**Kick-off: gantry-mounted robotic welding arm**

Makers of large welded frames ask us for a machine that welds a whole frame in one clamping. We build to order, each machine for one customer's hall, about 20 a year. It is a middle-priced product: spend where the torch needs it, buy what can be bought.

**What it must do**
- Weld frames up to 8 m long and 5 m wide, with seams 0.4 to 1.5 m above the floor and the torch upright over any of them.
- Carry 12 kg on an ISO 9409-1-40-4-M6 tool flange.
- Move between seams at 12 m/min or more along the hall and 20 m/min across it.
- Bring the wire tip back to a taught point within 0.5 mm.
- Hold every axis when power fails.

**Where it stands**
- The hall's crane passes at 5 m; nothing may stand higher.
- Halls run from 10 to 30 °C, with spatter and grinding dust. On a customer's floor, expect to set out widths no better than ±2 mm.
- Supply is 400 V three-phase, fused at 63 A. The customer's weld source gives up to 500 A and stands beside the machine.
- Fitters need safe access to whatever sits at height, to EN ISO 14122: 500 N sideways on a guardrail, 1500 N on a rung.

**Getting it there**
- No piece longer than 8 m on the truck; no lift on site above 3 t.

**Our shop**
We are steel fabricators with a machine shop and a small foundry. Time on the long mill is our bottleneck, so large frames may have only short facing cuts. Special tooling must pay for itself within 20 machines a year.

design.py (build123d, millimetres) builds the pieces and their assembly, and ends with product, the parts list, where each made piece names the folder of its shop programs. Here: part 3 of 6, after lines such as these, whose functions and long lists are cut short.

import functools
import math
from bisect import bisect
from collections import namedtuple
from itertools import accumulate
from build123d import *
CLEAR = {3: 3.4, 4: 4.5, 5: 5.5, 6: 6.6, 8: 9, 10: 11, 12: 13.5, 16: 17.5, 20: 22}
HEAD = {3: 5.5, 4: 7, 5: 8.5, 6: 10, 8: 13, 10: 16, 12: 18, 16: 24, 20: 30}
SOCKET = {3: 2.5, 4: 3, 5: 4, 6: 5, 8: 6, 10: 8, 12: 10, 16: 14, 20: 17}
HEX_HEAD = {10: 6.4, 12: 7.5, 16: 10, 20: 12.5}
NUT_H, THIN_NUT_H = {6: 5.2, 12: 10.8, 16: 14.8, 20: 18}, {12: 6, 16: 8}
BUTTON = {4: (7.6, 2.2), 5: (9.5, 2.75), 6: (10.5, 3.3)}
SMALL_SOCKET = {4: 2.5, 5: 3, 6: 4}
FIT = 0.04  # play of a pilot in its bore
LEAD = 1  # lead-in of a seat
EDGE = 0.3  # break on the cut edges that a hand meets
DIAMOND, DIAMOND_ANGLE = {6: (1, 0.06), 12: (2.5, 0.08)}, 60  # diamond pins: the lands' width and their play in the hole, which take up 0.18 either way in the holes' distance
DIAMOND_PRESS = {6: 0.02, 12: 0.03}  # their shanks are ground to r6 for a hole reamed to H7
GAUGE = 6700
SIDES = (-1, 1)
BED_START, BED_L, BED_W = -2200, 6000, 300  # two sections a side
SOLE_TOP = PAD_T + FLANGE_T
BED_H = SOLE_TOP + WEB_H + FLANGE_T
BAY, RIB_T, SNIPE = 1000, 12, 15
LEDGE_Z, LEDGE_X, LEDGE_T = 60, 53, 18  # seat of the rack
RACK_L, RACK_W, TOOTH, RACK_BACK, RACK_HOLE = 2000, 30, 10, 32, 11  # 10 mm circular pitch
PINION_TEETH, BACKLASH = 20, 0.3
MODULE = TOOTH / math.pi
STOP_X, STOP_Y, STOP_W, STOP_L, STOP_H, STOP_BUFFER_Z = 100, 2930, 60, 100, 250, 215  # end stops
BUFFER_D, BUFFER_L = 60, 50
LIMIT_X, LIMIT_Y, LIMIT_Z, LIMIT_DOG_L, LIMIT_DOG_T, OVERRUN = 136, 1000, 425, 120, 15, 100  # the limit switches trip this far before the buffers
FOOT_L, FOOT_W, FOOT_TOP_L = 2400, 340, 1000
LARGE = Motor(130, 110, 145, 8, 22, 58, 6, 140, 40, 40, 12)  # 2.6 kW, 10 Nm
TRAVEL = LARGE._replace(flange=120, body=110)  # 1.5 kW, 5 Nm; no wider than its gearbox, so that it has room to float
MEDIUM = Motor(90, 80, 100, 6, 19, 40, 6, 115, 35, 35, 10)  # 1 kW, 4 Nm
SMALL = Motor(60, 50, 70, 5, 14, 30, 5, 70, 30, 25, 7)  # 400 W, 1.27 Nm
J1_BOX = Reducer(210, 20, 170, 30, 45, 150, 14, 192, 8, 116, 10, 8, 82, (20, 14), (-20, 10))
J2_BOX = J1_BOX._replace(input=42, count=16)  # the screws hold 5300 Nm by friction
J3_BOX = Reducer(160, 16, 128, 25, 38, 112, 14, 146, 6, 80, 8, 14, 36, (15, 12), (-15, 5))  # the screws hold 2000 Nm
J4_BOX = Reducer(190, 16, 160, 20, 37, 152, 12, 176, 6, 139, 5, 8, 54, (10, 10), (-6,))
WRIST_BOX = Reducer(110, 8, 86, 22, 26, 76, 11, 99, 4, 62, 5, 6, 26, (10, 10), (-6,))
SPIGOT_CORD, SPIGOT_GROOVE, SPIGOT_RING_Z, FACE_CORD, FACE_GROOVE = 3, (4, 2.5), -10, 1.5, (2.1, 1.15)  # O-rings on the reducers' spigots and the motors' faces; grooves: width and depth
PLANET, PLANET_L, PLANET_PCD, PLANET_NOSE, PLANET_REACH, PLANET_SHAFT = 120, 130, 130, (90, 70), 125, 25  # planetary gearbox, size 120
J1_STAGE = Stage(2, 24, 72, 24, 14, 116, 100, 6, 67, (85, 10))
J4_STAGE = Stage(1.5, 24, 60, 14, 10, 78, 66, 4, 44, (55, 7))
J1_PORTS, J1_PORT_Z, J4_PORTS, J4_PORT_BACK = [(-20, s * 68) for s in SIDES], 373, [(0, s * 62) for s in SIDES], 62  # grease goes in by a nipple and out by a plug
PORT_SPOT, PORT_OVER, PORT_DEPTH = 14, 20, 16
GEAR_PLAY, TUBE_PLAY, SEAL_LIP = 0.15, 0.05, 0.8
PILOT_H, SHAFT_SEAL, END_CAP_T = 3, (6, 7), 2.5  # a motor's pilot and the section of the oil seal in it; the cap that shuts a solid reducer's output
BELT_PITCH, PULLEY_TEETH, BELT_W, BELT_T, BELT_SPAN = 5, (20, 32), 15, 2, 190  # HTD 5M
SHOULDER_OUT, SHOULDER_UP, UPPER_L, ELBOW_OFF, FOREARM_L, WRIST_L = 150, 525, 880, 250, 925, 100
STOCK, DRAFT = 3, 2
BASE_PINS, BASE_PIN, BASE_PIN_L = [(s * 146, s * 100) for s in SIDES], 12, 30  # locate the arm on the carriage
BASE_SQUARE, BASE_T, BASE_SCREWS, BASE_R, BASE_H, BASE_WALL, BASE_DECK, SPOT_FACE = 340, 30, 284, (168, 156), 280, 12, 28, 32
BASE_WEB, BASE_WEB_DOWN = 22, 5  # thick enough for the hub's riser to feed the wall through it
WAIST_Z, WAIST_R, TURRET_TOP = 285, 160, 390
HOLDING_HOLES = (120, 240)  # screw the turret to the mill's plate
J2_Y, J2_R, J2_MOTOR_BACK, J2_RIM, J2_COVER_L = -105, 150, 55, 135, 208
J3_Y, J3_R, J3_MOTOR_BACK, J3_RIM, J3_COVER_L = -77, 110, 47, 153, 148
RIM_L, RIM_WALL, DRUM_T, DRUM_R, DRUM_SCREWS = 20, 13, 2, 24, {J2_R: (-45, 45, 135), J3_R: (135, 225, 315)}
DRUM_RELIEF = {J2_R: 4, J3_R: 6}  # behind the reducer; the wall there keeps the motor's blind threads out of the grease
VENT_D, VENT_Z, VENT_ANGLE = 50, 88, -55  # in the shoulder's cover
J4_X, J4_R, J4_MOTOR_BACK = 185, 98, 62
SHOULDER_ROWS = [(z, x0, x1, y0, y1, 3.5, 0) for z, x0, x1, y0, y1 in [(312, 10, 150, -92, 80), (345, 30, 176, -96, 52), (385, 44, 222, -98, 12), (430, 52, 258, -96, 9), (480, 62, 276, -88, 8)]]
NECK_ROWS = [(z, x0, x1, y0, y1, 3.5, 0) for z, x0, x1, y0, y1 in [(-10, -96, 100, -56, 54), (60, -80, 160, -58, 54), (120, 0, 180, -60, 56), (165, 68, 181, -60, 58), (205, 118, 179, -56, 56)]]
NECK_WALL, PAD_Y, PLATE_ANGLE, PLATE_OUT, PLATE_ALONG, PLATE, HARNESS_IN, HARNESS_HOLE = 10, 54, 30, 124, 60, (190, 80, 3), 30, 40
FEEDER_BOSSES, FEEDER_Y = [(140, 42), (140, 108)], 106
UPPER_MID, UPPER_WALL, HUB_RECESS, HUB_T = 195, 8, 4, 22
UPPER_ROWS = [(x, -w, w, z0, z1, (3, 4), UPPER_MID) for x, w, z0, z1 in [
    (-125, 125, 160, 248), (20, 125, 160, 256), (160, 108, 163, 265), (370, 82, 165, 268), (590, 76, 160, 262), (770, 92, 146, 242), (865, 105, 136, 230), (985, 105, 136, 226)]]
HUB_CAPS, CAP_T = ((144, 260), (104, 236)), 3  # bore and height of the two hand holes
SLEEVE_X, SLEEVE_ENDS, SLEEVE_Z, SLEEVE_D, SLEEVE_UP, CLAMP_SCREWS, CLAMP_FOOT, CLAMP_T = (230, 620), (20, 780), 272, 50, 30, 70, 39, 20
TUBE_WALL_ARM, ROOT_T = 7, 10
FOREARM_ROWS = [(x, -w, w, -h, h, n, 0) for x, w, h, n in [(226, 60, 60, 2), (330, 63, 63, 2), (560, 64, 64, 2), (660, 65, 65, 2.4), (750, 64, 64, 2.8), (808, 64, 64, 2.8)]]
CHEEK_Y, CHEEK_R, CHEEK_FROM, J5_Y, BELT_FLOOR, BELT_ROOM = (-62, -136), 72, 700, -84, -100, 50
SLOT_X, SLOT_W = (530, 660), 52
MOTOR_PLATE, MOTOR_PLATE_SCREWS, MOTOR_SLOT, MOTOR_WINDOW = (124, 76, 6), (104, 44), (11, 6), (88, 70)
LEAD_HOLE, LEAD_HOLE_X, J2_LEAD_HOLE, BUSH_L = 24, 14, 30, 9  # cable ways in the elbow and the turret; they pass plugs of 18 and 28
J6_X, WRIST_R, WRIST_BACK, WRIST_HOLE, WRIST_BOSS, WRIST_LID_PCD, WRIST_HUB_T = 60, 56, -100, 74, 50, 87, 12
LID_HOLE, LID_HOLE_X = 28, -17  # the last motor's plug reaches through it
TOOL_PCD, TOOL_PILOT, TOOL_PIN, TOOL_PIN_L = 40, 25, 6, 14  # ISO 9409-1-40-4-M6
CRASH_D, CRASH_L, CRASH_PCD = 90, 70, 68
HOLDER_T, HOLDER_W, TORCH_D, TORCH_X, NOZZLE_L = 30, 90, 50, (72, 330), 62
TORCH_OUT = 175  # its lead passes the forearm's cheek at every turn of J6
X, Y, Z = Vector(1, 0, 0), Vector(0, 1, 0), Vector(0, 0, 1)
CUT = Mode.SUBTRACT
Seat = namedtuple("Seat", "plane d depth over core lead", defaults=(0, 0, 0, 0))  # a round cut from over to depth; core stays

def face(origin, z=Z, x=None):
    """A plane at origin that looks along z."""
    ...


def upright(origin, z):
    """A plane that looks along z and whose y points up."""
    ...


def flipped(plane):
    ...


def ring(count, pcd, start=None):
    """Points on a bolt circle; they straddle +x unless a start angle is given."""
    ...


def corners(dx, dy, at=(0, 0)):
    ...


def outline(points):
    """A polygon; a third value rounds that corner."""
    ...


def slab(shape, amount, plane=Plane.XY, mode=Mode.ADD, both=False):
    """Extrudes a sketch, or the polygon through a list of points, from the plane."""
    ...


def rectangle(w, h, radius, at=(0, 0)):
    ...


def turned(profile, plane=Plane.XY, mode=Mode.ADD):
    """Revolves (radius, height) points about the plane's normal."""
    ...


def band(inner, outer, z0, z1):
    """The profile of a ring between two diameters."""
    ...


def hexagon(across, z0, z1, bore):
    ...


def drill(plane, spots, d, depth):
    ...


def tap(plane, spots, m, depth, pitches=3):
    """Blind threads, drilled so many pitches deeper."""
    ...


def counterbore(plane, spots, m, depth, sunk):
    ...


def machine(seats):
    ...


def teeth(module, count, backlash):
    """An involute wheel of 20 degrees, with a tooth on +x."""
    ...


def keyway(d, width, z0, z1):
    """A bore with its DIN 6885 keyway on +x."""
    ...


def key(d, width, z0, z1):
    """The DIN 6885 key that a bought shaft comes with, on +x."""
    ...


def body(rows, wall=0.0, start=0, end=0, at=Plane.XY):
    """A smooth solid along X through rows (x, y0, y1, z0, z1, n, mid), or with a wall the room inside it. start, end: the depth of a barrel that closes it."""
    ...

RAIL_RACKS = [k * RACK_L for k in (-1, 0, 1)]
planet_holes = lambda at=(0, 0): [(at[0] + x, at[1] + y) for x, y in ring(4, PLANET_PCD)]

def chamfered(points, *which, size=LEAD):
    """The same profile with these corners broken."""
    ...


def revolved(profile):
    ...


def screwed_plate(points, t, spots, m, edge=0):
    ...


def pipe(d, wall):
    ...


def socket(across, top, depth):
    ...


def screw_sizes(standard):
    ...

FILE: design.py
@functools.cache
def make_screw(standard):
    kind, m, length = screw_sizes(standard)
    shank = [(0, -length), (m / 2 - 0.5, -length), (m / 2, 0.5 - length), (m / 2, 0)]
    with BuildPart() as part:
        if kind == "ISO4762":
            turned([*shank, (HEAD[m] / 2, 0), (HEAD[m] / 2, 0.9 * m), (HEAD[m] / 2 - 0.1 * m, m), (0, m)])
            socket(SOCKET[m], m, 0.55 * m)
        elif kind == "ISO7380":
            d, h = BUTTON[m]
            turned([*shank, (d / 2, 0), (d / 2, 0.2 * h), (0.4 * d, 0.65 * h), (0.24 * d, h), (0, h)])
            socket(SMALL_SOCKET[m], h, 0.6 * h)
        elif kind == "ISO4026":
            turned([*shank, (0, 0)])
            socket(m / 2, 0, 0.5 * m)
        else:
            turned([*shank, (0, 0)])
            with BuildSketch():
                RegularPolygon(HEAD[m] / 2, 6, major_radius=False)
            extrude(amount=HEX_HEAD[m])
    return part.part


def make_nut(m, thin=False):
    with BuildPart() as part:
        hexagon(HEAD[m], 0, (THIN_NUT_H if thin else NUT_H)[m], m)
    return part.part


def make_dowel(d, length):
    return revolved(chamfered(band(0, d, 0, length), 1, 2, size=0.6))


def make_diamond_pin(d, length):
    """The upper half is a head with two lands on y: it clocks a piece, and leaves it free along x, toward its round dowel or pilot."""
    (land, play), neck, shank = DIAMOND[d], length / 2, d + DIAMOND_PRESS[d]
    r, flank = (d - play) / 2, math.tan(math.radians(DIAMOND_ANGLE / 2))
    apex = math.sqrt(r ** 2 - land ** 2 / 4) + land / 2 / flank
    with BuildPart() as part:
        turned(chamfered([(0, 0), (shank / 2, 0), (shank / 2, neck), (r, neck), (r, length), (0, length)], 1, 4, size=0.6))
        for s in SIDES:
            slab([(0, apex), (s * apex * flank, 0), (0, -apex), (s * d, -apex), (s * d, apex)], neck, Plane.XY.offset(neck), CUT)
    return part.part


def make_washer(bore, d, t):
    return revolved(band(bore, d, 0, t))


# ================================================================ arm castings
def centres(stage):
    return stage.module * (stage.pinion + stage.wheel) / 2


def lean(height):
    """What a drafted wall gives up over this height."""
    return height * math.tan(math.radians(DRAFT))


# Reducer seats look toward the output; motor seats look along the shaft.
J1_SEAT = face((0, 0, WAIST_Z), -Z)
J1_MOTOR = face((-centres(J1_STAGE), 0, TURRET_TOP), -Z, -X)
J2_SEAT = face((SHOULDER_OUT, J2_Y, SHOULDER_UP), -Y)
J2_MOTOR = J2_SEAT.offset(-J2_MOTOR_BACK)

J3_SEAT = face((0, J3_Y, 0), -Y)
J3_MOTOR = J3_SEAT.offset(-J3_MOTOR_BACK)
J4_SEAT = face((J4_X, 0, ELBOW_OFF), X, Z)
J4_MOTOR = face((J4_X - J4_MOTOR_BACK, 0, ELBOW_OFF + centres(J4_STAGE)), X, Z)
J5_SEAT = face((FOREARM_L, J5_Y, 0), Y)
J5_MOTOR = face((FOREARM_L - BELT_SPAN, BELT_FLOOR, 0), -Y, -X)
J6_SEAT = face((J6_X, 0, 0), X, Z)
J6_MOTOR = J6_SEAT.offset(-WRIST_BOX.spigot)
J1_HUB = face((0, 0, WAIST_Z - J1_BOX.reach))
J4_HUB = face((J4_X + J4_BOX.reach, 0, 0), -X, Z)
J5_HUB = face((0, J5_Y + WRIST_BOX.reach, 0), -Y)
UPPER_HUBS = [(J2_BOX, face((0, 0, J2_BOX.reach - J2_Y), -Z)), (J3_BOX, face((UPPER_L, 0, J3_BOX.reach - J3_Y), -Z))]
PLATE_SEAT = Plane(Rot(0, -PLATE_ANGLE, 0) * Location(face((PLATE_ALONG, 0, -PLATE_OUT), -Z)))
PLATE_SCREWS = corners(PLATE[0] - 16, PLATE[1] - 16)
BELT_FACE = face((FOREARM_L, CHEEK_Y[1], 0), -Y)
BELT_COVER_SCREWS = [(x, s * (CHEEK_R - 12)) for x in (CHEEK_FROM - FOREARM_L, (CHEEK_FROM - FOREARM_L) / 2 - 15, -45) for s in SIDES] + [(CHEEK_R - 11, 0), (CHEEK_FROM - FOREARM_L - CHEEK_R + 11, 0)]
WRIST_LID = face((0, WRIST_R + 2, 0), Y)
tube_d = lambda stage: stage.bore - 2
case_holes = lambda box: ring(box.count, box.case_pcd)
head_holes = lambda box: ring(box.count, box.head_pcd)
motor_holes = lambda motor: ring(4, motor.pcd)


def reducer_seats(plane, d, box, over=3 * STOCK):
    return [Seat(plane, d, over=over), Seat(plane, box.pilot, box.spigot + 1, lead=LEAD)]


def hub_seats(plane, box, d):
    """The flat and the pilot recess that take a reducer's output."""
    return [Seat(plane.offset(HUB_RECESS), d, over=3 * STOCK), Seat(plane.offset(HUB_RECESS), box.head, HUB_RECESS, lead=LEAD)]


def drum_seats(plane, radius, back, rim, motor):
    """From the motor's side of a shoulder or elbow drum: its rim, the cover's spigot, the motor's flat and pilot."""
    mouth, floor = flipped(plane.offset(-rim)), flipped(plane.offset(-back))
    return [Seat(mouth, 2 * radius + 8, over=2 * STOCK), Seat(mouth, 2 * radius + 28, RIM_L, 2 * STOCK, core=2 * (radius - DRUM_T) - 0.6),
            Seat(floor, motor.pcd + 26, over=2 * STOCK), Seat(floor, motor.pilot, back - 25, lead=LEAD)]


def drum_blank(plane, radius, rim, box):
    """The drum as cast: widest on the link's middle plane, drawn in to the reducer's flange."""
    middle = plane.origin.Y
    turned([(0, STOCK), (box.flange / 2 + 5, STOCK, 4), (radius - lean(30), middle + 30, 40), (radius, middle), (radius - lean(rim + middle + STOCK) / 2, -rim - STOCK), (0, -rim - STOCK)], plane)


def drum_room(plane, radius, back, rim, box, motor, prints):
    inside, pad, floor = radius - RIM_WALL - DRUM_T, motor.pcd / 2 + 10, -box.spigot - DRUM_RELIEF[radius]
    turned([(0, STOCK + 1 + prints), (box.pilot / 2 - STOCK, STOCK + 1 + prints), (box.pilot / 2 - STOCK, floor, 4), (motor.pilot / 2 - STOCK, floor),
            (motor.pilot / 2 - STOCK, -back - STOCK), (pad + 8, -back - STOCK, 3), (pad + 11, 1 - box.spigot, 5), (box.flange / 2 + 7, 1 - box.spigot, 5), (inside, -back - 15, 20), (inside, -rim - STOCK - 1 - prints), (0, -rim - STOCK - 1 - prints)], plane)


def drum_screws(plane, radius, rim):
    """Where the screws of a drum cover bear."""
    return [face(plane.from_local_coords((x, y, RIM_L / 2 - rim)), plane.x_dir * x + plane.y_dir * y, plane.z_dir) for angle in DRUM_SCREWS[radius] for x, y in ring(1, 2 * radius, angle)]


def drafted(points, plane, half, edge):
    """A side outline drawn both ways from the parting plane, with draft and rounded edges."""
    with BuildPart() as part:
        for way in (Z, -Z):
            extrude(outline(points), half, dir=way, taper=DRAFT)
        fillet(part.edges().group_by(Axis.Z)[0] + part.edges().group_by(Axis.Z)[-1], edge)
    return plane * part.part


def roof(plane, pull, half, length=None):
    """Trims the stock on a face that stands along the pull to two drafted slopes, which meet at the parting."""
    eave, ridge = STOCK - 1, STOCK - 1 + 0.7 * lean(half)
    slab([(-half, eave), (0, ridge), (half, eave), (half, ridge + 12), (-half, ridge + 12)], length or half, Plane(plane.origin, x_dir=pull, z_dir=pull.cross(plane.z_dir)), CUT, both=True)


@functools.cache
def base_blank():
    with BuildPart() as part:
        extrude(outline(rectangle(BASE_SQUARE + 4, BASE_SQUARE + 4, 30)).moved(Pos(0, 0, -STOCK)), BASE_T + STOCK, taper=DRAFT)
        turned([(0, 0), (BASE_R[0], 0), (BASE_R[0], BASE_T - 1), (BASE_R[0] - 3, BASE_T + 12, 30), (BASE_R[1], BASE_H, 5), (0, BASE_H)])
        deck, inside = J1_HUB.origin.Z, BASE_R[1] - BASE_WALL
        turned([(0, BASE_H + 1), (inside, BASE_H + 1), (inside - 3, deck - BASE_WEB_DOWN, 10), (J1_BOX.head / 2 + 22, deck - BASE_WEB_DOWN, 6), (J1_BOX.head / 2 + 10, deck + HUB_RECESS + STOCK), (0, deck + HUB_RECESS + STOCK)], mode=CUT)
    return part.part


def base_room(prints=0):
    deck, mouth = J1_HUB.origin.Z, BASE_R[0] - BASE_WALL
    web = deck - BASE_WEB_DOWN - BASE_WEB
    with BuildPart() as part:
        turned([(0, -STOCK - 1 - prints), (mouth - lean(1 + prints), -STOCK - 1 - prints), (mouth, -STOCK), (BASE_R[1] - BASE_WALL, web, 10), (J1_BOX.head / 2 + 28, web, 10),
                (J1_BOX.head / 2 + 13, deck - BASE_DECK - STOCK), (0, deck - BASE_DECK - STOCK)])
    return part.part


BASE_SEATS = [Seat(face((0, 0, 0), -Z), BASE_SQUARE * 1.4, over=2 * STOCK, core=2 * BASE_R[1] - 30), Seat(flipped(J1_HUB.offset(-BASE_DECK)), J1_BOX.head + 30, over=2 * STOCK),
              *hub_seats(J1_HUB, J1_BOX, J1_BOX.head + 40), Seat(J1_HUB, J1_STAGE.bore + 14, BASE_DECK + STOCK + 1)]
SPOT_FACES = [Seat(face((x, y, BASE_T - 1)), SPOT_FACE, over=3) for x, y in corners(BASE_SCREWS, BASE_SCREWS)]


def make_arm_base():
    with BuildPart() as part:
        add(base_blank())
        add(base_room(), mode=CUT)
        machine(BASE_SEATS + SPOT_FACES)
        drill(J1_HUB, head_holes(J1_BOX), CLEAR[J1_BOX.head_screw], BASE_DECK)
        drill(Plane.XY.offset(BASE_T), corners(BASE_SCREWS, BASE_SCREWS), CLEAR[16], BASE_T)
        drill(Plane.XY.offset(BASE_T), BASE_PINS, BASE_PIN, BASE_T)
    return part.part


ACROSS_Y = Plane((0, 0, 0), x_dir=Z, z_dir=Y)  # lofts that rise along Z and part across Y


@functools.cache
def turret_blank():
    with BuildPart() as part:
        turned([(0, -9), (90, -9), (86, 64, 22), (0, 84)], J1_MOTOR)
        roof(flipped(J1_MOTOR), Y, 92)
        turned([(0, WAIST_Z - STOCK), (WAIST_R, WAIST_Z - STOCK), (WAIST_R, WAIST_Z + 42, 25), (88, TURRET_TOP - 16, 60), (0, TURRET_TOP - 4)])
        drum_blank(J2_SEAT, J2_R, J2_RIM, J2_BOX)
        add(body(SHOULDER_ROWS, at=ACROSS_Y))
    return part.part


def turret_room(prints=0):
    with BuildPart() as drum:
        drum_room(J2_SEAT, J2_R, J2_MOTOR_BACK, J2_RIM, J2_BOX, LARGE, prints)
        slab(rectangle(76, 70, 14, (SHOULDER_OUT - 18, SHOULDER_UP - J2_R + 12)), 62, Plane.XZ.offset(14))
    with BuildPart() as waist:
        bore, pocket = J1_BOX.pilot / 2 - STOCK, J1_BOX.flange / 2 + 6
        turned([(0, STOCK + 1 + prints), (WAIST_R + 8, STOCK + 1 + prints), (WAIST_R + 8, STOCK), (WAIST_R - 14, STOCK), (WAIST_R - 15, -22, 8), (pocket + 1, -22, 8), (pocket, STOCK),
                (bore, STOCK), (bore, J1_CEILING + 2, 8), (0, J1_CEILING + 2)], J1_SEAT)
        turned([(0, -10 - prints), (LARGE.pilot / 2 - STOCK, -10 - prints), (LARGE.pilot / 2 - STOCK, 22), (31, 40), (31, LARGE.reach + 16, 6), (0, LARGE.reach + 16)], J1_MOTOR)
    return [drum.part, waist.part]


J1_CEILING = WAIST_Z - TURRET_TOP + 26
J1_TUBE = J1_SEAT.offset(J1_CEILING)
tube_seats = lambda plane, stage, depth: [Seat(plane, tube_d(stage) + 14, over=STOCK), Seat(plane, tube_d(stage), depth, lead=LEAD / 2)]
TURRET_SEATS = [*reducer_seats(J1_SEAT, 2 * WAIST_R + 6, J1_BOX), *tube_seats(J1_TUBE, J1_STAGE, 34), *reducer_seats(J2_SEAT, J2_BOX.flange + 24, J2_BOX),
                *drum_seats(J2_SEAT, J2_R, J2_MOTOR_BACK, J2_RIM, LARGE), Seat(flipped(J1_MOTOR), 184, over=3 * STOCK), Seat(flipped(J1_MOTOR), LARGE.pilot, 10, lead=LEAD)]
J2_LEAD_IN = face(J2_SEAT.from_local_coords((-J2_R - 1, 0, -95)), -X)  # way of the shoulder motor's cable
J1_PORT_SEAT, J4_PORT_SEAT = Plane.XY.offset(J1_PORT_Z), flipped(J4_SEAT.offset(-J4_PORT_BACK))


def grease_ports(seat, spots):
    drill(seat.offset(PORT_OVER), spots, PORT_SPOT, PORT_OVER)
    drill(seat, spots, 6, PORT_DEPTH)


def make_turret():
    with BuildPart() as part:
        add(turret_blank())
        add(turret_room(), mode=CUT)
        machine(TURRET_SEATS)
        for seat, box in ((J1_SEAT, J1_BOX), (J2_SEAT, J2_BOX)):
            tap(seat, case_holes(box), box.case_screw, 18)
        for seat in (J1_MOTOR, J2_MOTOR):
            tap(flipped(seat), motor_holes(LARGE), LARGE.screw, 15, pitches=2)
        for spot in drum_screws(J2_SEAT, J2_R, J2_RIM):
            drill(spot, [(0, 0)], 5, RIM_WALL + 5)
        drill(J2_LEAD_IN, [(0, 0)], J2_LEAD_HOLE, RIM_WALL + 8)
        grease_ports(J1_PORT_SEAT, J1_PORTS)
        drill(J1_SEAT, corners(*HOLDING_HOLES), CLEAR[6], 75)
    return part.part


@functools.cache
def upper_arm_blank():
    with BuildPart() as part:
        add(body(UPPER_ROWS, start=UPPER_ROWS[0][2], end=UPPER_ROWS[-1][2]))
        for (box, hub), (bore, top) in zip(UPPER_HUBS, HUB_CAPS):
            low, outer = hub.origin.Z - HUB_RECESS - STOCK, box.head / 2 + 10
            turned([(0, low), (outer, low), (outer + 10, UPPER_MID - 12), (0, UPPER_MID - 12)], Plane((hub.origin.X, 0, 0)))
            turned([(0, UPPER_MID + 10), (bore / 2 + 25, UPPER_MID + 10), (bore / 2 + 18, top + STOCK), (0, top + STOCK)], Plane((hub.origin.X, 0, 0)))
        for x in SLEEVE_X:
            for s in SIDES:
                turned([(0, 235), (16, 235), (11, SLEEVE_Z + STOCK), (0, SLEEVE_Z + STOCK)], Plane((x, s * CLAMP_SCREWS / 2, 0)))
    return part.part


@functools.cache
def upper_arm_room(prints=0):
    with BuildPart() as part:
        add(body(UPPER_ROWS, UPPER_WALL, start=UPPER_ROWS[0][2], end=UPPER_ROWS[-1][2]))
        for (box, hub), (bore, top) in zip(UPPER_HUBS, HUB_CAPS):
            axis, floor = Plane((hub.origin.X, 0, 0)), hub.origin.Z + HUB_T + STOCK
            turned([(0, floor - 40), (box.head / 2 + 16, floor - 40), (box.head / 2, floor), (0, floor)], axis, CUT)
            turned([(0, top - 20), (bore / 2 + 14, top - 20), (bore / 2 + 22, top + 5), (0, top + 5)], axis, CUT)
            turned(band(0, bore - 2 * STOCK, floor, top + STOCK + 1 + prints), axis)
            turned(band(0, box.input + 10, hub.origin.Z - HUB_RECESS - STOCK - 1 - prints, floor + 1), axis)
        for x in SLEEVE_X:
            for s in SIDES:
                turned([(0, 246), (11, 246), (15, SLEEVE_Z), (0, SLEEVE_Z)], Plane((x, s * CLAMP_SCREWS / 2, 0)), CUT)
    return part.part


HAND_HOLES = [face((hub.origin.X, 0, top)) for (box, hub), (bore, top) in zip(UPPER_HUBS, HUB_CAPS)]
CLAMP_SEATS = [face((x, 0, SLEEVE_Z)) for x in SLEEVE_X]
CLAMP_HOLES = [(0, s * CLAMP_SCREWS / 2) for s in SIDES]
cap_holes = lambda bore: ring(4, bore + 18)
UPPER_SEATS = [*[seat for box, hub in UPPER_HUBS for seat in hub_seats(hub, box, box.head + 30)],
               *[seat for hole, (bore, top), (box, hub) in zip(HAND_HOLES, HUB_CAPS, UPPER_HUBS) for seat in (Seat(hole, bore + 44, over=7 * STOCK), Seat(hole, bore, top - hub.origin.Z - HUB_T))],
               *[Seat(seat, CLAMP_SCREWS + 30, over=2 * STOCK) for seat in CLAMP_SEATS]]


def make_upper_arm():
    """X runs from the shoulder to the elbow, Z outward along both axes."""
    with BuildPart() as part:
        add(upper_arm_blank())
        add(upper_arm_room(), mode=CUT)
        machine(UPPER_SEATS)
        for (box, hub), hole, (bore, top) in zip(UPPER_HUBS, HAND_HOLES, HUB_CAPS):
            drill(hub, head_holes(box), CLEAR[box.head_screw], HUB_T)
            tap(hole, cap_holes(bore), 5, 10)
        for seat in CLAMP_SEATS:
            tap(seat, CLAMP_HOLES, 6, 14)
    return part.part


@functools.cache
def elbow_blank():
    a, b = [PLATE_SEAT.from_local_coords((s * (PLATE[0] / 2 + 16), 0, STOCK + 2)) for s in SIDES]
    back = -J4_MOTOR_BACK - 3 * STOCK
    with BuildPart() as part:
        turned([(0, 3 * STOCK), (J4_R, 3 * STOCK), (J4_R + 4, back + 22, 16), (J4_R - 4, back), (0, back)], J4_SEAT)
        turned([(0, -3 * STOCK), (46, -3 * STOCK), (44, 36, 10), (0, 50)], J4_MOTOR)
        roof(J4_SEAT, Y, J4_R + 8)
        roof(flipped(J4_SEAT.offset(-J4_MOTOR_BACK)), Y, J4_R + 16)
        drum_blank(J3_SEAT, J3_R, J3_RIM, J3_BOX)
        add(body(NECK_ROWS, at=ACROSS_Y))
        add(drafted([(a.X, a.Z, 18), (b.X, b.Z, 18), (128, 70, 18), (0, 40, 18), (-84, -40, 18)], Plane.XZ, PAD_Y - 1, 10))
        for x, z in FEEDER_BOSSES:
            turned([(0, 0), (21, 0), (14, FEEDER_Y + STOCK), (0, FEEDER_Y + STOCK)], face((x, 0, z), Y))
    return part.part


@functools.cache
def elbow_room(prints=0):
    with BuildPart() as part:
        add(body([(z, x0 + 8, *rest) for z, x0, *rest in NECK_ROWS[:-1]], NECK_WALL, at=ACROSS_Y))
        slab(rectangle(PLATE[0] - 30, 2 * (PAD_Y - NECK_WALL - 2), 14), 88, PLATE_SEAT.offset(-104))
        turned(band(0, 2 * (J3_R - 8), -J3_MOTOR_BACK - STOCK, 0), J3_SEAT, CUT)
        drum_room(J3_SEAT, J3_R, J3_MOTOR_BACK, J3_RIM, J3_BOX, MEDIUM, prints)
        slab(rectangle(PLATE[0] - 40, PLATE[1] - 32, 10), 28 + prints, PLATE_SEAT.offset(-20))
    with BuildPart() as gears:
        turned([(0, 8 + prints), (J4_BOX.pilot / 2 - STOCK, 8 + prints), (J4_BOX.pilot / 2 - STOCK, J4_CEILING + 2, 6), (0, J4_CEILING + 2)], J4_SEAT)
    return [part.part, gears.part]


J4_CEILING = 11 - J4_MOTOR_BACK
J4_TUBE = J4_SEAT.offset(J4_CEILING)
PLATE_FLAT = rectangle(PLATE[0] + 60, PLATE[1] + 40, 12)
ELBOW_SEATS = [*reducer_seats(J3_SEAT, J3_BOX.flange + 24, J3_BOX), *drum_seats(J3_SEAT, J3_R, J3_MOTOR_BACK, J3_RIM, MEDIUM), *reducer_seats(J4_SEAT, 2 * J4_R + 6, J4_BOX, over=9 * STOCK),
               *tube_seats(J4_TUBE, J4_STAGE, 18), Seat(flipped(J4_MOTOR), 96, over=3 * STOCK), Seat(flipped(J4_MOTOR), SMALL.pilot, SMALL.reach + 10, lead=LEAD),
               *[Seat(face((x, FEEDER_Y, z), Y), 34, over=2 * STOCK) for x, z in FEEDER_BOSSES]]
NECK_LEAD_OUT = face((14, 8, 146), (-0.6, 0, 0.8), Y)  # way of the wrist cables
NECK_HOLES = [(s * LEAD_HOLE_X, 0) for s in SIDES]


def make_elbow():
    with BuildPart() as part:
        add(elbow_blank())
        add(elbow_room(), mode=CUT)
        machine(ELBOW_SEATS)
        slab(PLATE_FLAT, 3 * STOCK, PLATE_SEAT, CUT)
        for seat, box in ((J3_SEAT, J3_BOX), (J4_SEAT, J4_BOX)):
            tap(seat, case_holes(box), box.case_screw, 16)
        tap(flipped(J3_MOTOR), motor_holes(MEDIUM), MEDIUM.screw, 12, pitches=2)
        tap(flipped(J4_MOTOR), motor_holes(SMALL), SMALL.screw, 9.2, pitches=1.5)
        tap(PLATE_SEAT, PLATE_SCREWS, 4, 8)
        tap(face((0, FEEDER_Y, 0), Y), [(x, -z) for x, z in FEEDER_BOSSES], 8, 20)
        for spot in drum_screws(J3_SEAT, J3_R, J3_RIM):
            drill(spot, [(0, 0)], 5, RIM_WALL + 5)
        drill(NECK_LEAD_OUT, NECK_HOLES, LEAD_HOLE, 44)
        grease_ports(J4_PORT_SEAT, J4_PORTS)
    return part.part


def stadium(x0, x1, radius):
    with BuildSketch() as sketch, Locations(((x0 + x1) / 2, 0)):
        SlotCenterToCenter(x1 - x0, 2 * radius)
    return sketch.sketch


FOREARM_NOSE, ROOT_D = 42, J4_BOX.head + 10
ROOT_DOWELS = ring(2, J4_BOX.head_pcd, 0)  # in place of a pilot: the forearm is too long to stand under the spindle


@functools.cache
def forearm_blank():
    side, middle = face((0, 0, 0), -Y), (CHEEK_FROM + FOREARM_L) / 2
    with BuildPart() as part:
        loft([side.offset(y) * stadium(x0, FOREARM_L, r) for y, x0, r in ((-CHEEK_Y[0] - 2 * STOCK, CHEEK_FROM - 40, CHEEK_R + 1), (2 * STOCK - CHEEK_Y[1], CHEEK_FROM, CHEEK_R - 2))])
        roof(face((middle, CHEEK_Y[0], 0), Y), Z, CHEEK_R + 4, FOREARM_L - CHEEK_FROM)
        roof(face((middle, CHEEK_Y[1], 0), -Y), Z, CHEEK_R + 4, FOREARM_L - CHEEK_FROM)
        loft([side.offset(y) * stadium(x0, x1, r) for y, x0, x1, r in ((0, CHEEK_FROM - 140, CHEEK_FROM + 10, 56), (-CHEEK_Y[0] + 8, CHEEK_FROM - 36, CHEEK_FROM + 11, CHEEK_R - 1))])
        add(body(FOREARM_ROWS, end=FOREARM_NOSE))
        turned(band(0, ROOT_D, -ROOT_T, STOCK), J4_HUB)
    return part.part


@functools.cache
def forearm_room(prints=0):
    """The bore and the belt's chamber; a collar round the root moulds both faces of the flange."""
    with BuildPart() as part:
        add(body([(FOREARM_ROWS[0][0] + 14, *FOREARM_ROWS[0][1:]), *FOREARM_ROWS[1:]], TUBE_WALL_ARM, end=FOREARM_NOSE))
        turned(band(0, 80, -30, STOCK + 1), J4_HUB)
        slab(stadium(CHEEK_FROM, FOREARM_L, BELT_ROOM - 2), BELT_FLOOR - CHEEK_Y[1] + 4 + prints, face((0, BELT_FLOOR - STOCK, 0), -Y))
        slab(rectangle(*MOTOR_WINDOW, 8), 90, J5_MOTOR.offset(-80))
        slab(stadium(CHEEK_FROM - 30, CHEEK_FROM + 10, 40), 50, face((0, -34, 0), -Y))
        turned([(0, 30 + prints), (WRIST_BOX.pilot / 2 - STOCK, 30 + prints), (WRIST_BOX.pilot / 2 - STOCK, -24), (0, -24)], J5_SEAT)
        slab(stadium(*SLOT_X, SLOT_W / 2), 40 + prints, face((0, 0, -35), -Z))
        if prints:
            root, rim, tube = STOCK, ROOT_D / 2, FOREARM_ROWS[0][2] + 2
            turned([(0, root), (rim, root), (rim, -ROOT_T), (tube, -ROOT_T), (tube, -ROOT_T - 12), (rim + 14, -ROOT_T - 12), (rim + 14, root + prints), (0, root + prints)], J4_HUB)
    return part.part


CHEEK_FACE = face((FOREARM_L, CHEEK_Y[0], 0), Y)
BELT_FLAT, BELT_POCKET = (CHEEK_FROM - FOREARM_L, 0, CHEEK_R + 10), (CHEEK_FROM - FOREARM_L, 0, BELT_ROOM + 1)
FOREARM_SEATS = [Seat(J4_HUB, ROOT_D + 6, over=2 * STOCK), Seat(CHEEK_FACE, 2 * CHEEK_R + 50, over=2 * STOCK),
                 Seat(CHEEK_FACE, WRIST_BOX.flange + 4, CHEEK_Y[0] - J5_Y), Seat(J5_SEAT, WRIST_BOX.pilot, WRIST_BOX.spigot, lead=LEAD)]


def make_forearm():
    with BuildPart() as part:
        add(forearm_blank())
        add(forearm_room(), mode=CUT)
        machine(FOREARM_SEATS)
        slab(stadium(*BELT_FLAT), 2 * STOCK, BELT_FACE, CUT)
        slab(stadium(*BELT_POCKET), CHEEK_Y[1] - BELT_FLOOR, BELT_FACE, CUT)
        drill(J4_HUB, head_holes(J4_BOX), CLEAR[J4_BOX.head_screw], ROOT_T)
        drill(J4_HUB, ROOT_DOWELS, TOOL_PIN, ROOT_T)
        tap(J5_SEAT, case_holes(WRIST_BOX), WRIST_BOX.case_screw, 10)
        tap(J5_MOTOR, corners(*MOTOR_PLATE_SCREWS), 5, 11)
        tap(BELT_FACE, BELT_COVER_SCREWS, 4, 9)
    return part.part


@functools.cache
def wrist_blank():
    with BuildPart() as part:
        turned([(0, 2 * STOCK), (WRIST_R + 1, 2 * STOCK), (WRIST_R + 1, -J6_X - 30, 100), (WRIST_R - 5, WRIST_BACK - J6_X - 2, 14), (0, WRIST_BACK - J6_X - 2)], J6_SEAT)
        roof(J6_SEAT, Y, WRIST_R + 4)
        roof(face((WRIST_BACK + STOCK, 0, 0), -X), Y, WRIST_R + 4)
        turned([(0, -STOCK - HUB_RECESS), (WRIST_BOX.head / 2 + 6, -STOCK - HUB_RECESS), (WRIST_BOSS + 3, -J5_HUB.origin.Y), (WRIST_BOSS, WRIST_LID.origin.Y - J5_HUB.origin.Y + STOCK), (0, WRIST_LID.origin.Y - J5_HUB.origin.Y + STOCK)], flipped(J5_HUB))
    return part.part


def wrist_room(prints=0):
    with BuildPart() as part:
        bore, rear = WRIST_BOX.pilot / 2 - STOCK, WRIST_BACK - J6_X + 8
        turned([(0, STOCK + 3 + prints), (bore, STOCK + 3 + prints), (bore, -16), (bore + 8, -26, 5), (bore + 8, -J6_X - 30, 60), (bore + 4, rear, 6), (0, rear)], J6_SEAT)
        turned(band(0, WRIST_HOLE + 14, -WRIST_HUB_T - STOCK, 20), J5_HUB, CUT)
        turned(band(0, WRIST_HOLE - 2 * STOCK, -40, STOCK + 1 + prints), WRIST_LID)
    return part.part


WRIST_SEATS = [*reducer_seats(J6_SEAT, 2 * WRIST_R + 8, WRIST_BOX), *hub_seats(J5_HUB, WRIST_BOX, WRIST_BOX.head + 24), Seat(WRIST_LID, 2 * WRIST_BOSS + 8, over=2 * STOCK),
               Seat(WRIST_LID, WRIST_HOLE, 36), Seat(flipped(J5_HUB.offset(-WRIST_HUB_T)), WRIST_HOLE, over=26)]


def make_wrist():
    with BuildPart() as part:
        add(wrist_blank())
        add(wrist_room(), mode=CUT)
        machine(WRIST_SEATS)
        tap(J6_SEAT, case_holes(WRIST_BOX), WRIST_BOX.case_screw, 10)
        drill(J5_HUB, head_holes(WRIST_BOX), CLEAR[WRIST_BOX.head_screw], WRIST_HUB_T)
        tap(WRIST_LID, ring(4, WRIST_LID_PCD), 4, 8)
    return part.part


# ================================================================ motors and reducers: the shaft points along +z
SHOULDER_L = 6  # of a motor's shaft


def motor_section(motor):
    cut = (motor.flange / math.sqrt(2) - motor.pcd / 2 + HEAD[motor.screw] / 2 + 1) * math.sqrt(2)
    return chamfered(rectangle(motor.flange, motor.flange, 0), 0, 1, 2, 3, size=cut)


socket_d = lambda motor: 15 if motor == SMALL else 23
socket_of = lambda motor: (motor.flange * 2 / 3, 0, motor.flange / 4 - motor.body)
face_ring = lambda motor: motor.pilot + 4
shaft_band = lambda motor, lip=0: band(motor.shaft + 4 - 2 * lip, motor.shaft + 4 + 2 * SHAFT_SEAL[0], PILOT_H - SHAFT_SEAL[1], PILOT_H)


def plug(motor):
    """A keyed round socket on the motor's +x side: M23, or M15 on the small motors."""
    (out, _, z), d = socket_of(motor), socket_d(motor)
    slab(rectangle(d + 5, d + 5, 2, (0, z)), 8, Plane.YZ.offset(motor.flange / 2 - 6))
    turned(band(0, d, motor.flange / 2, out), face((0, 0, z), X))


def o_ring(bore, cord, z):
    with BuildPart() as part, Locations((0, 0, z)):
        Torus((bore + cord) / 2, cord / 2)
    return part.part


def make_face_ring(motor):
    return o_ring(face_ring(motor), FACE_CORD, 0)


def make_shaft_seal(motor):
    """Keeps the joint's grease out of the motor and its brake; drawn as a plain ring with the bore of its free lip"""
    return revolved(shaft_band(motor, SEAL_LIP))


def make_grease_nipple():
    with BuildPart() as part:
        turned([(0, -5.5), (3, -5.5), (3, 3), (2.2, 5), (2.2, 6.5), (3.2, 8), (2, 10), (0, 10)])
        with BuildSketch():
            RegularPolygon(3.5, 6, major_radius=False)
        extrude(amount=3)
    return part.part


@functools.cache
def make_stator(motor):
    with BuildPart() as part:
        with BuildSketch():
            Rectangle(motor.flange, motor.flange)
            Circle(motor.pcd / 2 + motor.flange / 13, mode=Mode.INTERSECT)
        extrude(amount=-motor.flange_t)
        slab(motor_section(motor), -motor.body)
        turned(band(0, motor.pilot - FIT, 0, PILOT_H))
        if motor != TRAVEL:
            turned(shaft_band(motor), mode=CUT)
        plug(motor)
        turned(band(face_ring(motor), face_ring(motor) + 2 * FACE_GROOVE[0], -FACE_GROOVE[1], 0), mode=CUT)
        drill(Plane.XY, motor_holes(motor), CLEAR[motor.screw], motor.flange_t)
        turned([(0, 4), (motor.shaft / 2 + 2.05, 4), (motor.shaft / 2 + 2.05, -15), (motor.flange / 4 + 0.5, -15), (motor.flange / 4 + 0.5, -motor.body), (0, -motor.body)], mode=CUT)
    return part.part


@functools.cache
def make_rotor(motor):
    r, core, rear = motor.shaft / 2, motor.flange / 4, -motor.body - motor.brake
    with BuildPart() as part:
        turned([(0, motor.reach), (r - 0.5, motor.reach), (r - 0.01, motor.reach - 0.5), (r - 0.01, SHOULDER_L), (r + 2, SHOULDER_L), (r + 2, -15.1), (core, -15.1), (core, 0.1 - motor.body), (r, 0.1 - motor.body),
                (r, -motor.body - 10), (core + 6, -motor.body - 10), (core + 6, -motor.body - 15), (r, -motor.body - 15), (r, rear - 5), (core, rear - 5), (core, rear - 7), (0, rear - 7)])
        key(motor.shaft, motor.key, SHOULDER_L + 4, motor.reach - 2)
        drill(Plane.XY.offset(motor.reach), [(0, 0)], motor.screw, 2.5 * motor.screw)
    return part.part


@functools.cache
def make_brake(motor):
    with BuildPart() as part:
        slab(motor_section(motor), -motor.brake, Plane.XY.offset(-motor.body))
        turned(band(0, motor.shaft + 0.1, -motor.body - motor.brake, -motor.body), mode=CUT)
        turned(band(0, motor.flange / 2 + 13, -motor.body - 15.2, -motor.body - 9.8), mode=CUT)
    return part.part


@functools.cache
def make_encoder(motor):
    top, r = -motor.body - motor.brake, 0.44 * motor.flange
    with BuildPart() as part:
        turned([(motor.flange / 4 + 1, top), (r, top), (0.92 * r, top - motor.encoder, motor.encoder / 2.5), (0, top - motor.encoder), (0, top - 10), (motor.flange / 4 + 1, top - 10)])
        slab(rectangle(motor.flange / 5, motor.encoder / 2, 2, (0, top - motor.encoder / 3)), motor.flange / 5, Plane.YZ.offset(0.36 * motor.flange))
    return part.part


journal = lambda box: round(0.35 * box.pilot)
front = lambda box: box.reach - box.head_t - 1
bearing_band = lambda box, z, play=0: band(2 * journal(box) - 10 - play, 2 * (journal(box) - 5 + box.race[0]), z - play / 2, z + box.race[1] + play / 2)
spigot_ring = lambda box: box.pilot - 2 * SPIGOT_GROOVE[1]
seal_band = lambda box, lip=0: band(2 * (journal(box) - lip), 2 * journal(box) + 12, front(box) - 5, front(box))


def make_reducer_case(box, motor=None):
    pilot, bore, rear = (box.pilot - FIT) / 2, journal(box) + 0.1, -box.spigot
    with BuildPart() as part:
        turned([(box.input / 2 + 0.1, rear), (pilot - 1, rear), (pilot, rear + 1), (pilot, 0), (box.flange / 2, 0), (box.flange / 2, box.flange_t), (pilot, box.flange_t), (pilot, front(box)),
                (bore, front(box)), (bore, rear + 8), (box.input / 2 + 0.1, rear + 8)])
        for z in box.rows:
            turned(bearing_band(box, z), mode=CUT)
        if box != WRIST_BOX:
            turned(band(spigot_ring(box), box.pilot, *[SPIGOT_RING_Z + s * SPIGOT_GROOVE[0] / 2 for s in SIDES]), mode=CUT)
        turned(seal_band(box), mode=CUT)
        drill(Plane.XY.offset(box.flange_t), case_holes(box), CLEAR[box.case_screw], box.flange_t)
        if motor:
            drill(face((0, 0, rear), -Z), [(0, 0)], motor.pilot, 4)
            drill(face((0, 0, rear), -Z), motor_holes(motor), motor.screw, 11)
    return part.part


def make_reducer_bearing(box):
    return revolved(bearing_band(box, 0))


def make_spigot_ring(box):
    return o_ring(spigot_ring(box), SPIGOT_CORD, SPIGOT_RING_Z)


def make_tube_seal(box, stage):
    """Stands in the reducer's output; its lip is drawn free."""
    (d, w), r = stage.seal, tube_d(stage) / 2
    return revolved([(r + 1, box.reach - w), (d / 2, box.reach - w), (d / 2, box.reach), (r + 2, box.reach), (r - 0.3, box.reach - w + 2)])


def make_reducer_seal(box):
    """A radial shaft seal, drawn as a plain ring with the bore of its free lip"""
    return revolved(seal_band(box, SEAL_LIP))


def make_reducer_output(box, stage=None, dowels=()):
    head, rear, bore = (box.head - FIT) / 2, 8.5 - box.spigot, box.input / 2 + 0.1
    with BuildPart() as part:
        turned([(bore, rear), (journal(box), rear), (journal(box), box.reach - box.head_t), (head, box.reach - box.head_t), (head, box.reach - 0.5), (head - 0.5, box.reach), (bore, box.reach)])
        for z in box.rows:
            turned(bearing_band(box, z, 0.1), mode=CUT)
        if stage:
            seat = box.reach - stage.seal[1]
            turned(band(stage.bore, box.input + 2, seat - 2, seat))
            turned(band(0, stage.seal[0], seat, box.reach), mode=CUT)
        else:  # its sealing cap is drawn as one with it
            turned(band(0, box.input + 2, box.reach - END_CAP_T, box.reach))
        turned(band(0, box.input + 8.2, -4.1, 4.1), mode=CUT)
        drill(Plane.XY.offset(box.reach), head_holes(box), box.head_screw, box.head_t)
        if dowels:
            drill(Plane.XY.offset(box.reach), dowels, TOOL_PIN, 8)
    return part.part


def input_shaft(box, rear, short=0):
    turned(band(0, box.input, rear, box.reach - 3 - short))
    turned(band(0, box.input + 8, -4, 4))


def make_sleeve_input(box, motor, back):
    """Takes the motor's keyed shaft."""
    with BuildPart() as part:
        input_shaft(box, SHOULDER_L + 1 - back)
        keyway(motor.shaft, motor.key, -back, motor.reach + 1 - back)
    return part.part


def make_stub_input(box):
    with BuildPart() as part:
        input_shaft(box, -box.spigot - 4)
        turned(band(0, SMALL.shaft - 0.02, J5_PULLEY - PULLEY_W - 2, -box.spigot))
        key(SMALL.shaft, SMALL.key, J5_PULLEY - PULLEY_W, J5_PULLEY)
    return part.part


gear_seat = lambda box, stage: -box.spigot - 3 - stage.hub_t
gear_holes = lambda stage: ring(4, stage.pcd)


def make_hollow_input(box, stage):
    seat = gear_seat(box, stage)
    with BuildPart() as part:
        input_shaft(box, seat, stage.seal[1])
        turned(band(0, stage.hub_d, seat, seat + stage.hub_t))
        turned(band(0, box.input - FIT, seat - 6, seat))
        turned(band(0, stage.bore, seat - 6, box.reach), mode=CUT)
        drill(face((0, 0, seat), -Z), gear_holes(stage), stage.screw, stage.hub_t)
    return part.part


def spur_wheel(box, stage):
    """The centre gear of a hollow reducer; it lies on z = 0."""
    with BuildPart() as part:
        slab(teeth(stage.module, stage.wheel, GEAR_PLAY), stage.width)
        machine([Seat(face((0, 0, 0), -Z), box.input, stage.width, lead=LEAD / 2)])
        counterbore(Plane.XY.offset(stage.width), gear_holes(stage), stage.screw, stage.width, stage.screw + 1)
    return part.part


def pinion_blank(motor, stage):
    tip, hub, end = stage.module * (stage.pinion + 2) / 2, motor.shaft / 2 + motor.key + 1, motor.reach + 1
    return [(motor.shaft / 2, SHOULDER_L), (hub, SHOULDER_L), (hub, end - stage.width - 3), (tip, end - stage.width - 3), (tip, end), (motor.shaft / 2, end)]


def spur_pinion(motor, stage):
    (bore, start), (hub, _), (_, shoulder), _, (_, end), _ = pinion_blank(motor, stage)
    with BuildPart() as part:
        slab(teeth(stage.module, stage.pinion, GEAR_PLAY), end - shoulder, Plane.XY.offset(shoulder))
        turned(band(0, 2 * hub, start, shoulder))
        keyway(motor.shaft, motor.key, start, end)
    return part.part


def make_j1_wheel():
    return spur_wheel(J1_BOX, J1_STAGE)


def make_j4_wheel():
    return spur_wheel(J4_BOX, J4_STAGE)


def make_j1_pinion():
    return spur_pinion(LARGE, J1_STAGE)


def make_j4_pinion():
    return spur_pinion(SMALL, J4_STAGE)


def cable_tube(stage, seated, length):
    """Keeps the cables off the turning input, and the grease in; set in retaining compound up to its collar, which lies on z = 0."""
    r = tube_d(stage) / 2
    return chamfered([(r - 3, -seated), (r - TUBE_PLAY / 2, -seated), (r - TUBE_PLAY / 2, 0), (r + 4, 0), (r + 4, 3), (r, 3), (r, length), (r - 3, length)], 0, 1, 6, 7, size=LEAD / 2)

J1_TUBE_PROFILE, J4_TUBE_PROFILE = cable_tube(J1_STAGE, 18, J1_BOX.reach - J1_CEILING), cable_tube(J4_STAGE, 13, J4_BOX.reach - J4_CEILING)


def make_j1_tube():
    return revolved(J1_TUBE_PROFILE)


def make_j4_tube():
    return revolved(J4_TUBE_PROFILE)


pulley_r = lambda count: count * BELT_PITCH / (2 * math.pi) - 0.57
PULLEY_W, PULLEY_Y = BELT_W + 4, BELT_FLOOR - MOTOR_PLATE[2] - 6
J5_PULLEY = PULLEY_Y - J5_Y


def make_pulley(count):
    r = pulley_r(count)
    with BuildPart() as part:
        turned([(0, 0), (r + 3, 0), (r + 3, 1.5), (r, 1.5), (r, PULLEY_W - 1.5), (r + 3, PULLEY_W - 1.5), (r + 3, PULLEY_W), (0, PULLEY_W)])
        drill(Plane.XY.offset(PULLEY_W - 1.5), ring(count, 2 * r - 1), 3, PULLEY_W - 3)
        keyway(SMALL.shaft, SMALL.key, 0, PULLEY_W)
        drill(face((0, r, PULLEY_W / 2), Y), [(0, 0)], 4, r)
    return part.part


def make_belt():
    small, large = (pulley_r(count) for count in PULLEY_TEETH)
    tilt = (large - small) / BELT_SPAN
    with BuildPart() as part:
        for more, mode in ((BELT_T, Mode.ADD), (0, CUT)):
            with BuildSketch() as loop:
                with BuildLine():
                    a, b = [(x - (r + more) * tilt, (r + more) * math.sqrt(1 - tilt ** 2)) for x, r in ((-BELT_SPAN, small), (0, large))]
                    Line(a, b)
                    ThreePointArc(b, (large + more, 0), (b[0], -b[1]))
                    Line((b[0], -b[1]), (a[0], -a[1]))
                    ThreePointArc((a[0], -a[1]), (-BELT_SPAN - small - more, 0), a)
                make_face()
            extrude(amount=BELT_W, dir=Z, mode=mode)
    return part.part


def make_planet_case():
    rear = -PLANET_L
    with BuildPart() as part:
        slab(rectangle(PLANET, PLANET, 14), -16)
        turned([(0, PLANET_NOSE[1]), (PLANET_NOSE[0] / 2 - 2, PLANET_NOSE[1]), ((PLANET_NOSE[0] - FIT) / 2, PLANET_NOSE[1] - 2), ((PLANET_NOSE[0] - FIT) / 2, 0), (54, 0), (54, rear), (0, rear)])
        slab(rectangle(PLANET, PLANET, 8), 28, Plane.XY.offset(rear))
        turned([(0, rear), (LARGE.pilot / 2, rear), (LARGE.pilot / 2, rear + 5), (20.1, rear + 5), (20.1, -64), (44, -64), (44, -10), (20.1, -10), (20.1, PLANET_NOSE[1]), (0, PLANET_NOSE[1])], mode=CUT)
        drill(Plane.XY, planet_holes(), 8, 16)
        drill(face((0, 0, rear), -Z), motor_holes(LARGE), LARGE.screw, 18)
    return part.part


PINION_FROM, PINION_KEY = PLANET_NOSE[1] + 10, 8


def make_planet_output():
    end, r = PLANET_REACH - 2, PLANET_SHAFT / 2 - 0.01
    with BuildPart() as part:
        turned([(10.2, -63.9), (43.9, -63.9), (43.9, -10.1), (20, -10.1), (20, PINION_FROM), (r, PINION_FROM), (r, end), (0, end), (0, -30), (10.2, -30)])
        key(PLANET_SHAFT, PINION_KEY, PINION_FROM + 4, end - 2)
        drill(Plane.XY.offset(end), [(0, 0)], 8, 20)
    return part.part


def make_planet_input():
    with BuildPart() as part:
        turned([(0, SHOULDER_L - PLANET_L), (20, SHOULDER_L - PLANET_L), (20, -64.2), (10, -64.2), (10, -31), (0, -31)])
        keyway(LARGE.shaft, LARGE.key, -PLANET_L, LARGE.reach + 1 - PLANET_L)
    return part.part


@functools.cache
def make_rack_pinion():
    end = PLANET_REACH - 1
    with BuildPart() as part:
        slab(teeth(MODULE, PINION_TEETH, BACKLASH), 2 - RACK_W, Plane.XY.offset(end))
        turned(band(0, 50, PINION_FROM, end))
        keyway(PLANET_SHAFT, PINION_KEY, PINION_FROM, end)
    return part.part


# ================================================================ the arm's covers and its tool
def drum_cover(radius, length):
    """A spun cup whose closed end lies on z = 0."""
    with BuildPart() as part:
        turned([(0, 0), (radius, 0, DRUM_R), (radius, length), (radius - DRUM_T, length), (radius - DRUM_T, DRUM_T, DRUM_R - DRUM_T), (0, DRUM_T)])
        for spot in drum_screws(Plane.XY.offset(length), radius, RIM_L):
            drill(spot, [(0, 0)], CLEAR[5], 2 * DRUM_T)
    return part.part


VENT = face((*ring(1, 2 * J2_R, VENT_ANGLE)[0], VENT_Z), (*ring(1, 2, VENT_ANGLE)[0], 0), Z)


def make_shoulder_cover():
    with BuildPart() as part:
        add(drum_cover(J2_R, J2_COVER_L))
        drill(VENT, [(0, 0)], VENT_D, 4 * DRUM_T)
    return part.part


def make_elbow_cover():
    return drum_cover(J3_R, J3_COVER_L)


def round_lid(d, spots, m, hole=0):
    with BuildPart() as part:
        turned(band(0, d, 0, CAP_T))
        drill(Plane.XY.offset(CAP_T), spots, CLEAR[m], CAP_T)
        if hole:
            drill(Plane.XY.offset(CAP_T), [(LID_HOLE_X, 0)], hole, CAP_T)
    return part.part


def make_shoulder_cap():
    return round_lid(HUB_CAPS[0][0] + 34, cap_holes(HUB_CAPS[0][0]), 5)


def make_elbow_cap():
    return round_lid(HUB_CAPS[1][0] + 34, cap_holes(HUB_CAPS[1][0]), 5)


def make_wrist_lid():
    return round_lid(2 * WRIST_BOSS, ring(4, WRIST_LID_PCD), 4, LID_HOLE)


def make_belt_cover(edge=EDGE):
    return screwed_plate(stadium(CHEEK_FROM - FOREARM_L, 0, CHEEK_R - 3), CAP_T, BELT_COVER_SCREWS, 4, edge)


def make_harness_plate():
    with BuildPart() as part:
        slab(rectangle(*PLATE[:2], 8), PLATE[2])
        drill(Plane.XY.offset(PLATE[2]), PLATE_SCREWS, CLEAR[4], PLATE[2])
        drill(Plane.XY.offset(PLATE[2]), [(HARNESS_IN, 0)], HARNESS_HOLE, PLATE[2])
    return part.part


def make_motor_plate():
    """Slides in its slots to tension the belt."""
    top = Plane.XY.offset(MOTOR_PLATE[2])
    with BuildPart() as part:
        slab(rectangle(*MOTOR_PLATE[:2], 8), MOTOR_PLATE[2])
        drill(top, [(0, 0)], SMALL.pilot + 0.3, MOTOR_PLATE[2])
        drill(top, motor_holes(SMALL), SMALL.screw, MOTOR_PLATE[2])
        with BuildSketch(), Locations(*corners(*MOTOR_PLATE_SCREWS)):
            SlotOverall(*MOTOR_SLOT)
        extrude(amount=MOTOR_PLATE[2], mode=CUT)
    return part.part


def make_sleeve():
    with BuildPart() as part:
        slab(pipe(SLEEVE_D, 2), SLEEVE_ENDS[1] - SLEEVE_ENDS[0], face((SLEEVE_ENDS[0], 0, SLEEVE_Z + SLEEVE_UP), X))
    return part.part


def make_sleeve_clamp():
    """A collar that one of its two screws draws shut."""
    r, half, top = SLEEVE_D / 2 + 4, CLAMP_SCREWS / 2 + 9, SLEEVE_UP + SLEEVE_D / 2 + 5
    with BuildPart() as part:
        slab([(-half, 0), (half, 0), (half, CLAMP_FOOT, 2), (r - 1, CLAMP_FOOT), (r - 1, top, 15), (1 - r, top, 15), (1 - r, CLAMP_FOOT), (-half, CLAMP_FOOT, 2)], CLAMP_T / 2, Plane.YZ, both=True)
        turned(band(0, SLEEVE_D, -15, 15), face((0, 0, SLEEVE_UP), X), CUT)
        slab(rectangle(half, 2, 0, (half / 2 + 1, SLEEVE_UP)), 15, Plane.YZ, CUT, both=True)
        drill(Plane.XY.offset(CLAMP_FOOT), CLAMP_HOLES, CLEAR[6], CLAMP_FOOT)
    return part.part


FEEDER = Plane(Rot(0, -PLATE_ANGLE, 0) * Location(face((0, FEEDER_Y, 0), Y)))
FEEDER_HOLES = [tuple(FEEDER.to_local_coords(Vector(x, FEEDER_Y, z)))[:2] for x, z in FEEDER_BOSSES]


def make_feeder():
    with BuildPart() as part:
        slab([(118, -70, 20), (310, -56, 30), (310, 56, 30), (118, 70, 20)], 128)
        fillet(part.edges().group_by(Axis.Z)[-1], 16)
        turned([(0, 290), (44, 290), (44, 440, 10), (26, 442), (26, 470, 6), (0, 470)], face((0, 0, 78), X))
        counterbore(Plane.XY.offset(128), FEEDER_HOLES, 8, 128, 114)
    return part.part


TOOL_T = WRIST_L - J6_X - WRIST_BOX.reach
TOOL_FLANGE = chamfered([(WRIST_BOX.head / 2, 0), (WRIST_BOX.head / 2, -3), (WRIST_BOX.head / 2 + 4, -3), (WRIST_BOX.head / 2 + 4, TOOL_T), (TOOL_PILOT / 2, TOOL_T), (TOOL_PILOT / 2, 0)], 1, 3, 4, size=LEAD / 2)
TOOL_DOWEL = (TOOL_PCD / 2, 0)


def make_tool_flange():
    """ISO 9409-1-40-4-M6."""
    top = Plane.XY.offset(TOOL_T)
    with BuildPart() as part:
        turned(TOOL_FLANGE)
        counterbore(top, head_holes(WRIST_BOX), WRIST_BOX.head_screw, TOOL_T, 6)
        drill(top, ring(4, TOOL_PCD), 6, TOOL_T)
        drill(top, [TOOL_DOWEL], TOOL_PIN, TOOL_T)
    return part.part


def make_collision_sensor():
    with BuildPart() as part:
        turned([(0, -5), ((TOOL_PILOT - FIT) / 2, -5), ((TOOL_PILOT - FIT) / 2, 0), (CRASH_D / 2, 0), (CRASH_D / 2, 36), (CRASH_D / 2 - 4, 40), (CRASH_D / 2, 44), (CRASH_D / 2 - 4, 48), (CRASH_D / 2 - 2, 52), (CRASH_D / 2 - 2, CRASH_L), (0, CRASH_L)])
        counterbore(Plane.XY.offset(CRASH_L), ring(4, TOOL_PCD), 6, CRASH_L, CRASH_L - 10)
        drill(Plane.XY.offset(CRASH_L), ring(4, CRASH_PCD, 0), 6, 15)
        drill(face((0, 0, 0), -Z), [TOOL_DOWEL], TOOL_PIN, 8)
    return part.part


HOLDER_END, SLIT = -TORCH_OUT - TORCH_D / 2 - 20, 2
HOLDER_BORE = Seat(face((-TORCH_OUT, 0, HOLDER_T)), TORCH_D, HOLDER_T, lead=LEAD / 2)
HOLDER_SIDE = face((0, HOLDER_W / 2, HOLDER_T / 2), Y)
CAMERA_HOLES, PINCH = [(-20, 0), (-60, 0)], (HOLDER_END + 10, 0)


def make_torch_holder():
    """A slit collar that one screw draws shut on the torch."""
    with BuildPart() as part:
        slab([(HOLDER_END, -HOLDER_W / 2), (HOLDER_W / 2, -HOLDER_W / 2), (HOLDER_W / 2, HOLDER_W / 2), (HOLDER_END, HOLDER_W / 2)], HOLDER_T)
        machine([HOLDER_BORE])
        slab([(HOLDER_END, -SLIT / 2), (-TORCH_OUT, -SLIT / 2), (-TORCH_OUT, SLIT / 2), (HOLDER_END, SLIT / 2)], HOLDER_T, mode=CUT)
        counterbore(Plane.XY.offset(HOLDER_T), ring(4, CRASH_PCD, 0), 6, HOLDER_T, 10)
        tap(HOLDER_SIDE, CAMERA_HOLES, 6, 14)
        counterbore(HOLDER_SIDE, [PINCH], 6, HOLDER_W / 2, 24)
        tap(HOLDER_SIDE.offset(-(HOLDER_W + SLIT) / 2), [PINCH], 6, 16)
    return part.part


def make_torch():
    r, (top, low) = TORCH_D / 2 - 0.01, TORCH_X
    return revolved([(0, top), (14, top), (14, top + 14), (r, top + 20), (r, top + 60), (r - 2, top + 61), (r, top + 62), (r, low - 50), (r - 7, low), (0, low)])


def make_nozzle():
    low, r = TORCH_X[1], TORCH_D / 2 - 8
    return revolved([(0, low), (r, low), (r - 2, low + NOZZLE_L / 2), (7, low + NOZZLE_L), (4, low + NOZZLE_L), (4, low + 20), (0, low + 20)])


def make_seam_camera():
    """x points away from the torch's side, y upward, z out from the holder."""
    with BuildPart() as part:
        slab([(-70, 0), (95, 0, 10), (45, 135, 30), (-35, 145, 40), (-90, 90, 30), (-90, 20)], 95, Plane.YZ.offset(-88))
        counterbore(Plane.XY.offset(150), CAMERA_HOLES, 6, 150, 140)
    return part.part


# ================================================================ where the copies stand
class Frame(namedtuple("Frame", "body unit place")):
    """A place, with the body that carries it and the unit that it is built into."""

    def __mul__(self, spot):
        return self._replace(place=self.place * (spot.location if isinstance(spot, Plane) else spot))

    def of(self, unit=None, body=None):
        return Frame(body or self.body, unit or self.unit, self.place)

    def point(self, *p):
        return [round(c, 3) + 0.0 for c in (self.place * Pos(*p)).position]

    def way(self, v):
        return [round(c, 6) + 0.0 for c in (self.place * Pos(v)).position - self.place.position]


Copy = namedtuple("Copy", "piece frame shape")
COPIES, STANDARD = {}, {}
HERE = [Pos()]


def put(piece, shape, frames, spots=HERE):
    placed = [frame * spot for frame in ([frames] if isinstance(frames, Frame) else frames) for spot in spots]
    COPIES.update({f"{piece}-{k + 1}": Copy(piece, frame, frame.place * shape) for k, frame in enumerate(placed)})
    return [COPIES[f"{piece}-{k + 1}"].shape for k in range(len(placed))]


def screws(piece, standard, frames, spots=HERE):
    STANDARD[piece] = standard
    return put(piece, make_screw(standard), frames, spots)


def on(plane, points, up=0):
    return [plane.location * Pos(x, y, up) for x, y in points]


def at(z, points=((0, 0),)):
    return on(Plane.XY, points, z)


HAND = {-1: "left", 1: "right"}
inward = lambda s: Rot(0, 0, 90 + 90 * s)  # turns +x toward the middle of the machine
FLOOR, PORTAL = Frame("floor", "floor", Pos()), Frame("portal", "portal", Pos())
BED_AT = {(s, k): FLOOR.of(f"{HAND[s]} bed {k + 1}") * Pos(s * GAUGE / 2, BED_START + (k + 0.5) * BED_L) for s in SIDES for k in (0, 1)}
BEDS = [frame * inward(s) for (s, k), frame in BED_AT.items()]
RACKS = [bed * face((RACK_BACK, y, BED_H + LEDGE_Z), Z, -Y) for bed in BEDS for y in RAIL_RACKS]
END_STOPS = [frame * Pos(s * STOP_X, (2 * k - 1) * STOP_Y, BED_H) * Rot(0, 0, 180 * k) for (s, k), frame in BED_AT.items()]
STOP_RIBS = [frame * upright((0, (2 * k - 1) * (STOP_Y - STOP_L / 2) + s * RIB_T / 2, SOLE_TOP), -Y * s) for (s, k), frame in BED_AT.items()]
TRAVEL_ENDS = [BED_START + BED_L + s * (BED_L / 2 + STOP_Y - STOP_L / 2 - BUFFER_L - FOOT_L / 2) for s in SIDES]
DOG_IN = OVERRUN - LIMIT_DOG_L / 2  # from a switch's place at the buffer to its dog's middle
TRAVEL_DOGS = [FLOOR.of(frame.unit) * Pos(s * (GAUGE / 2 - LIMIT_X), TRAVEL_ENDS[k] + LIMIT_Y - SIDES[k] * DOG_IN, BED_H) for (s, k), frame in BED_AT.items()]
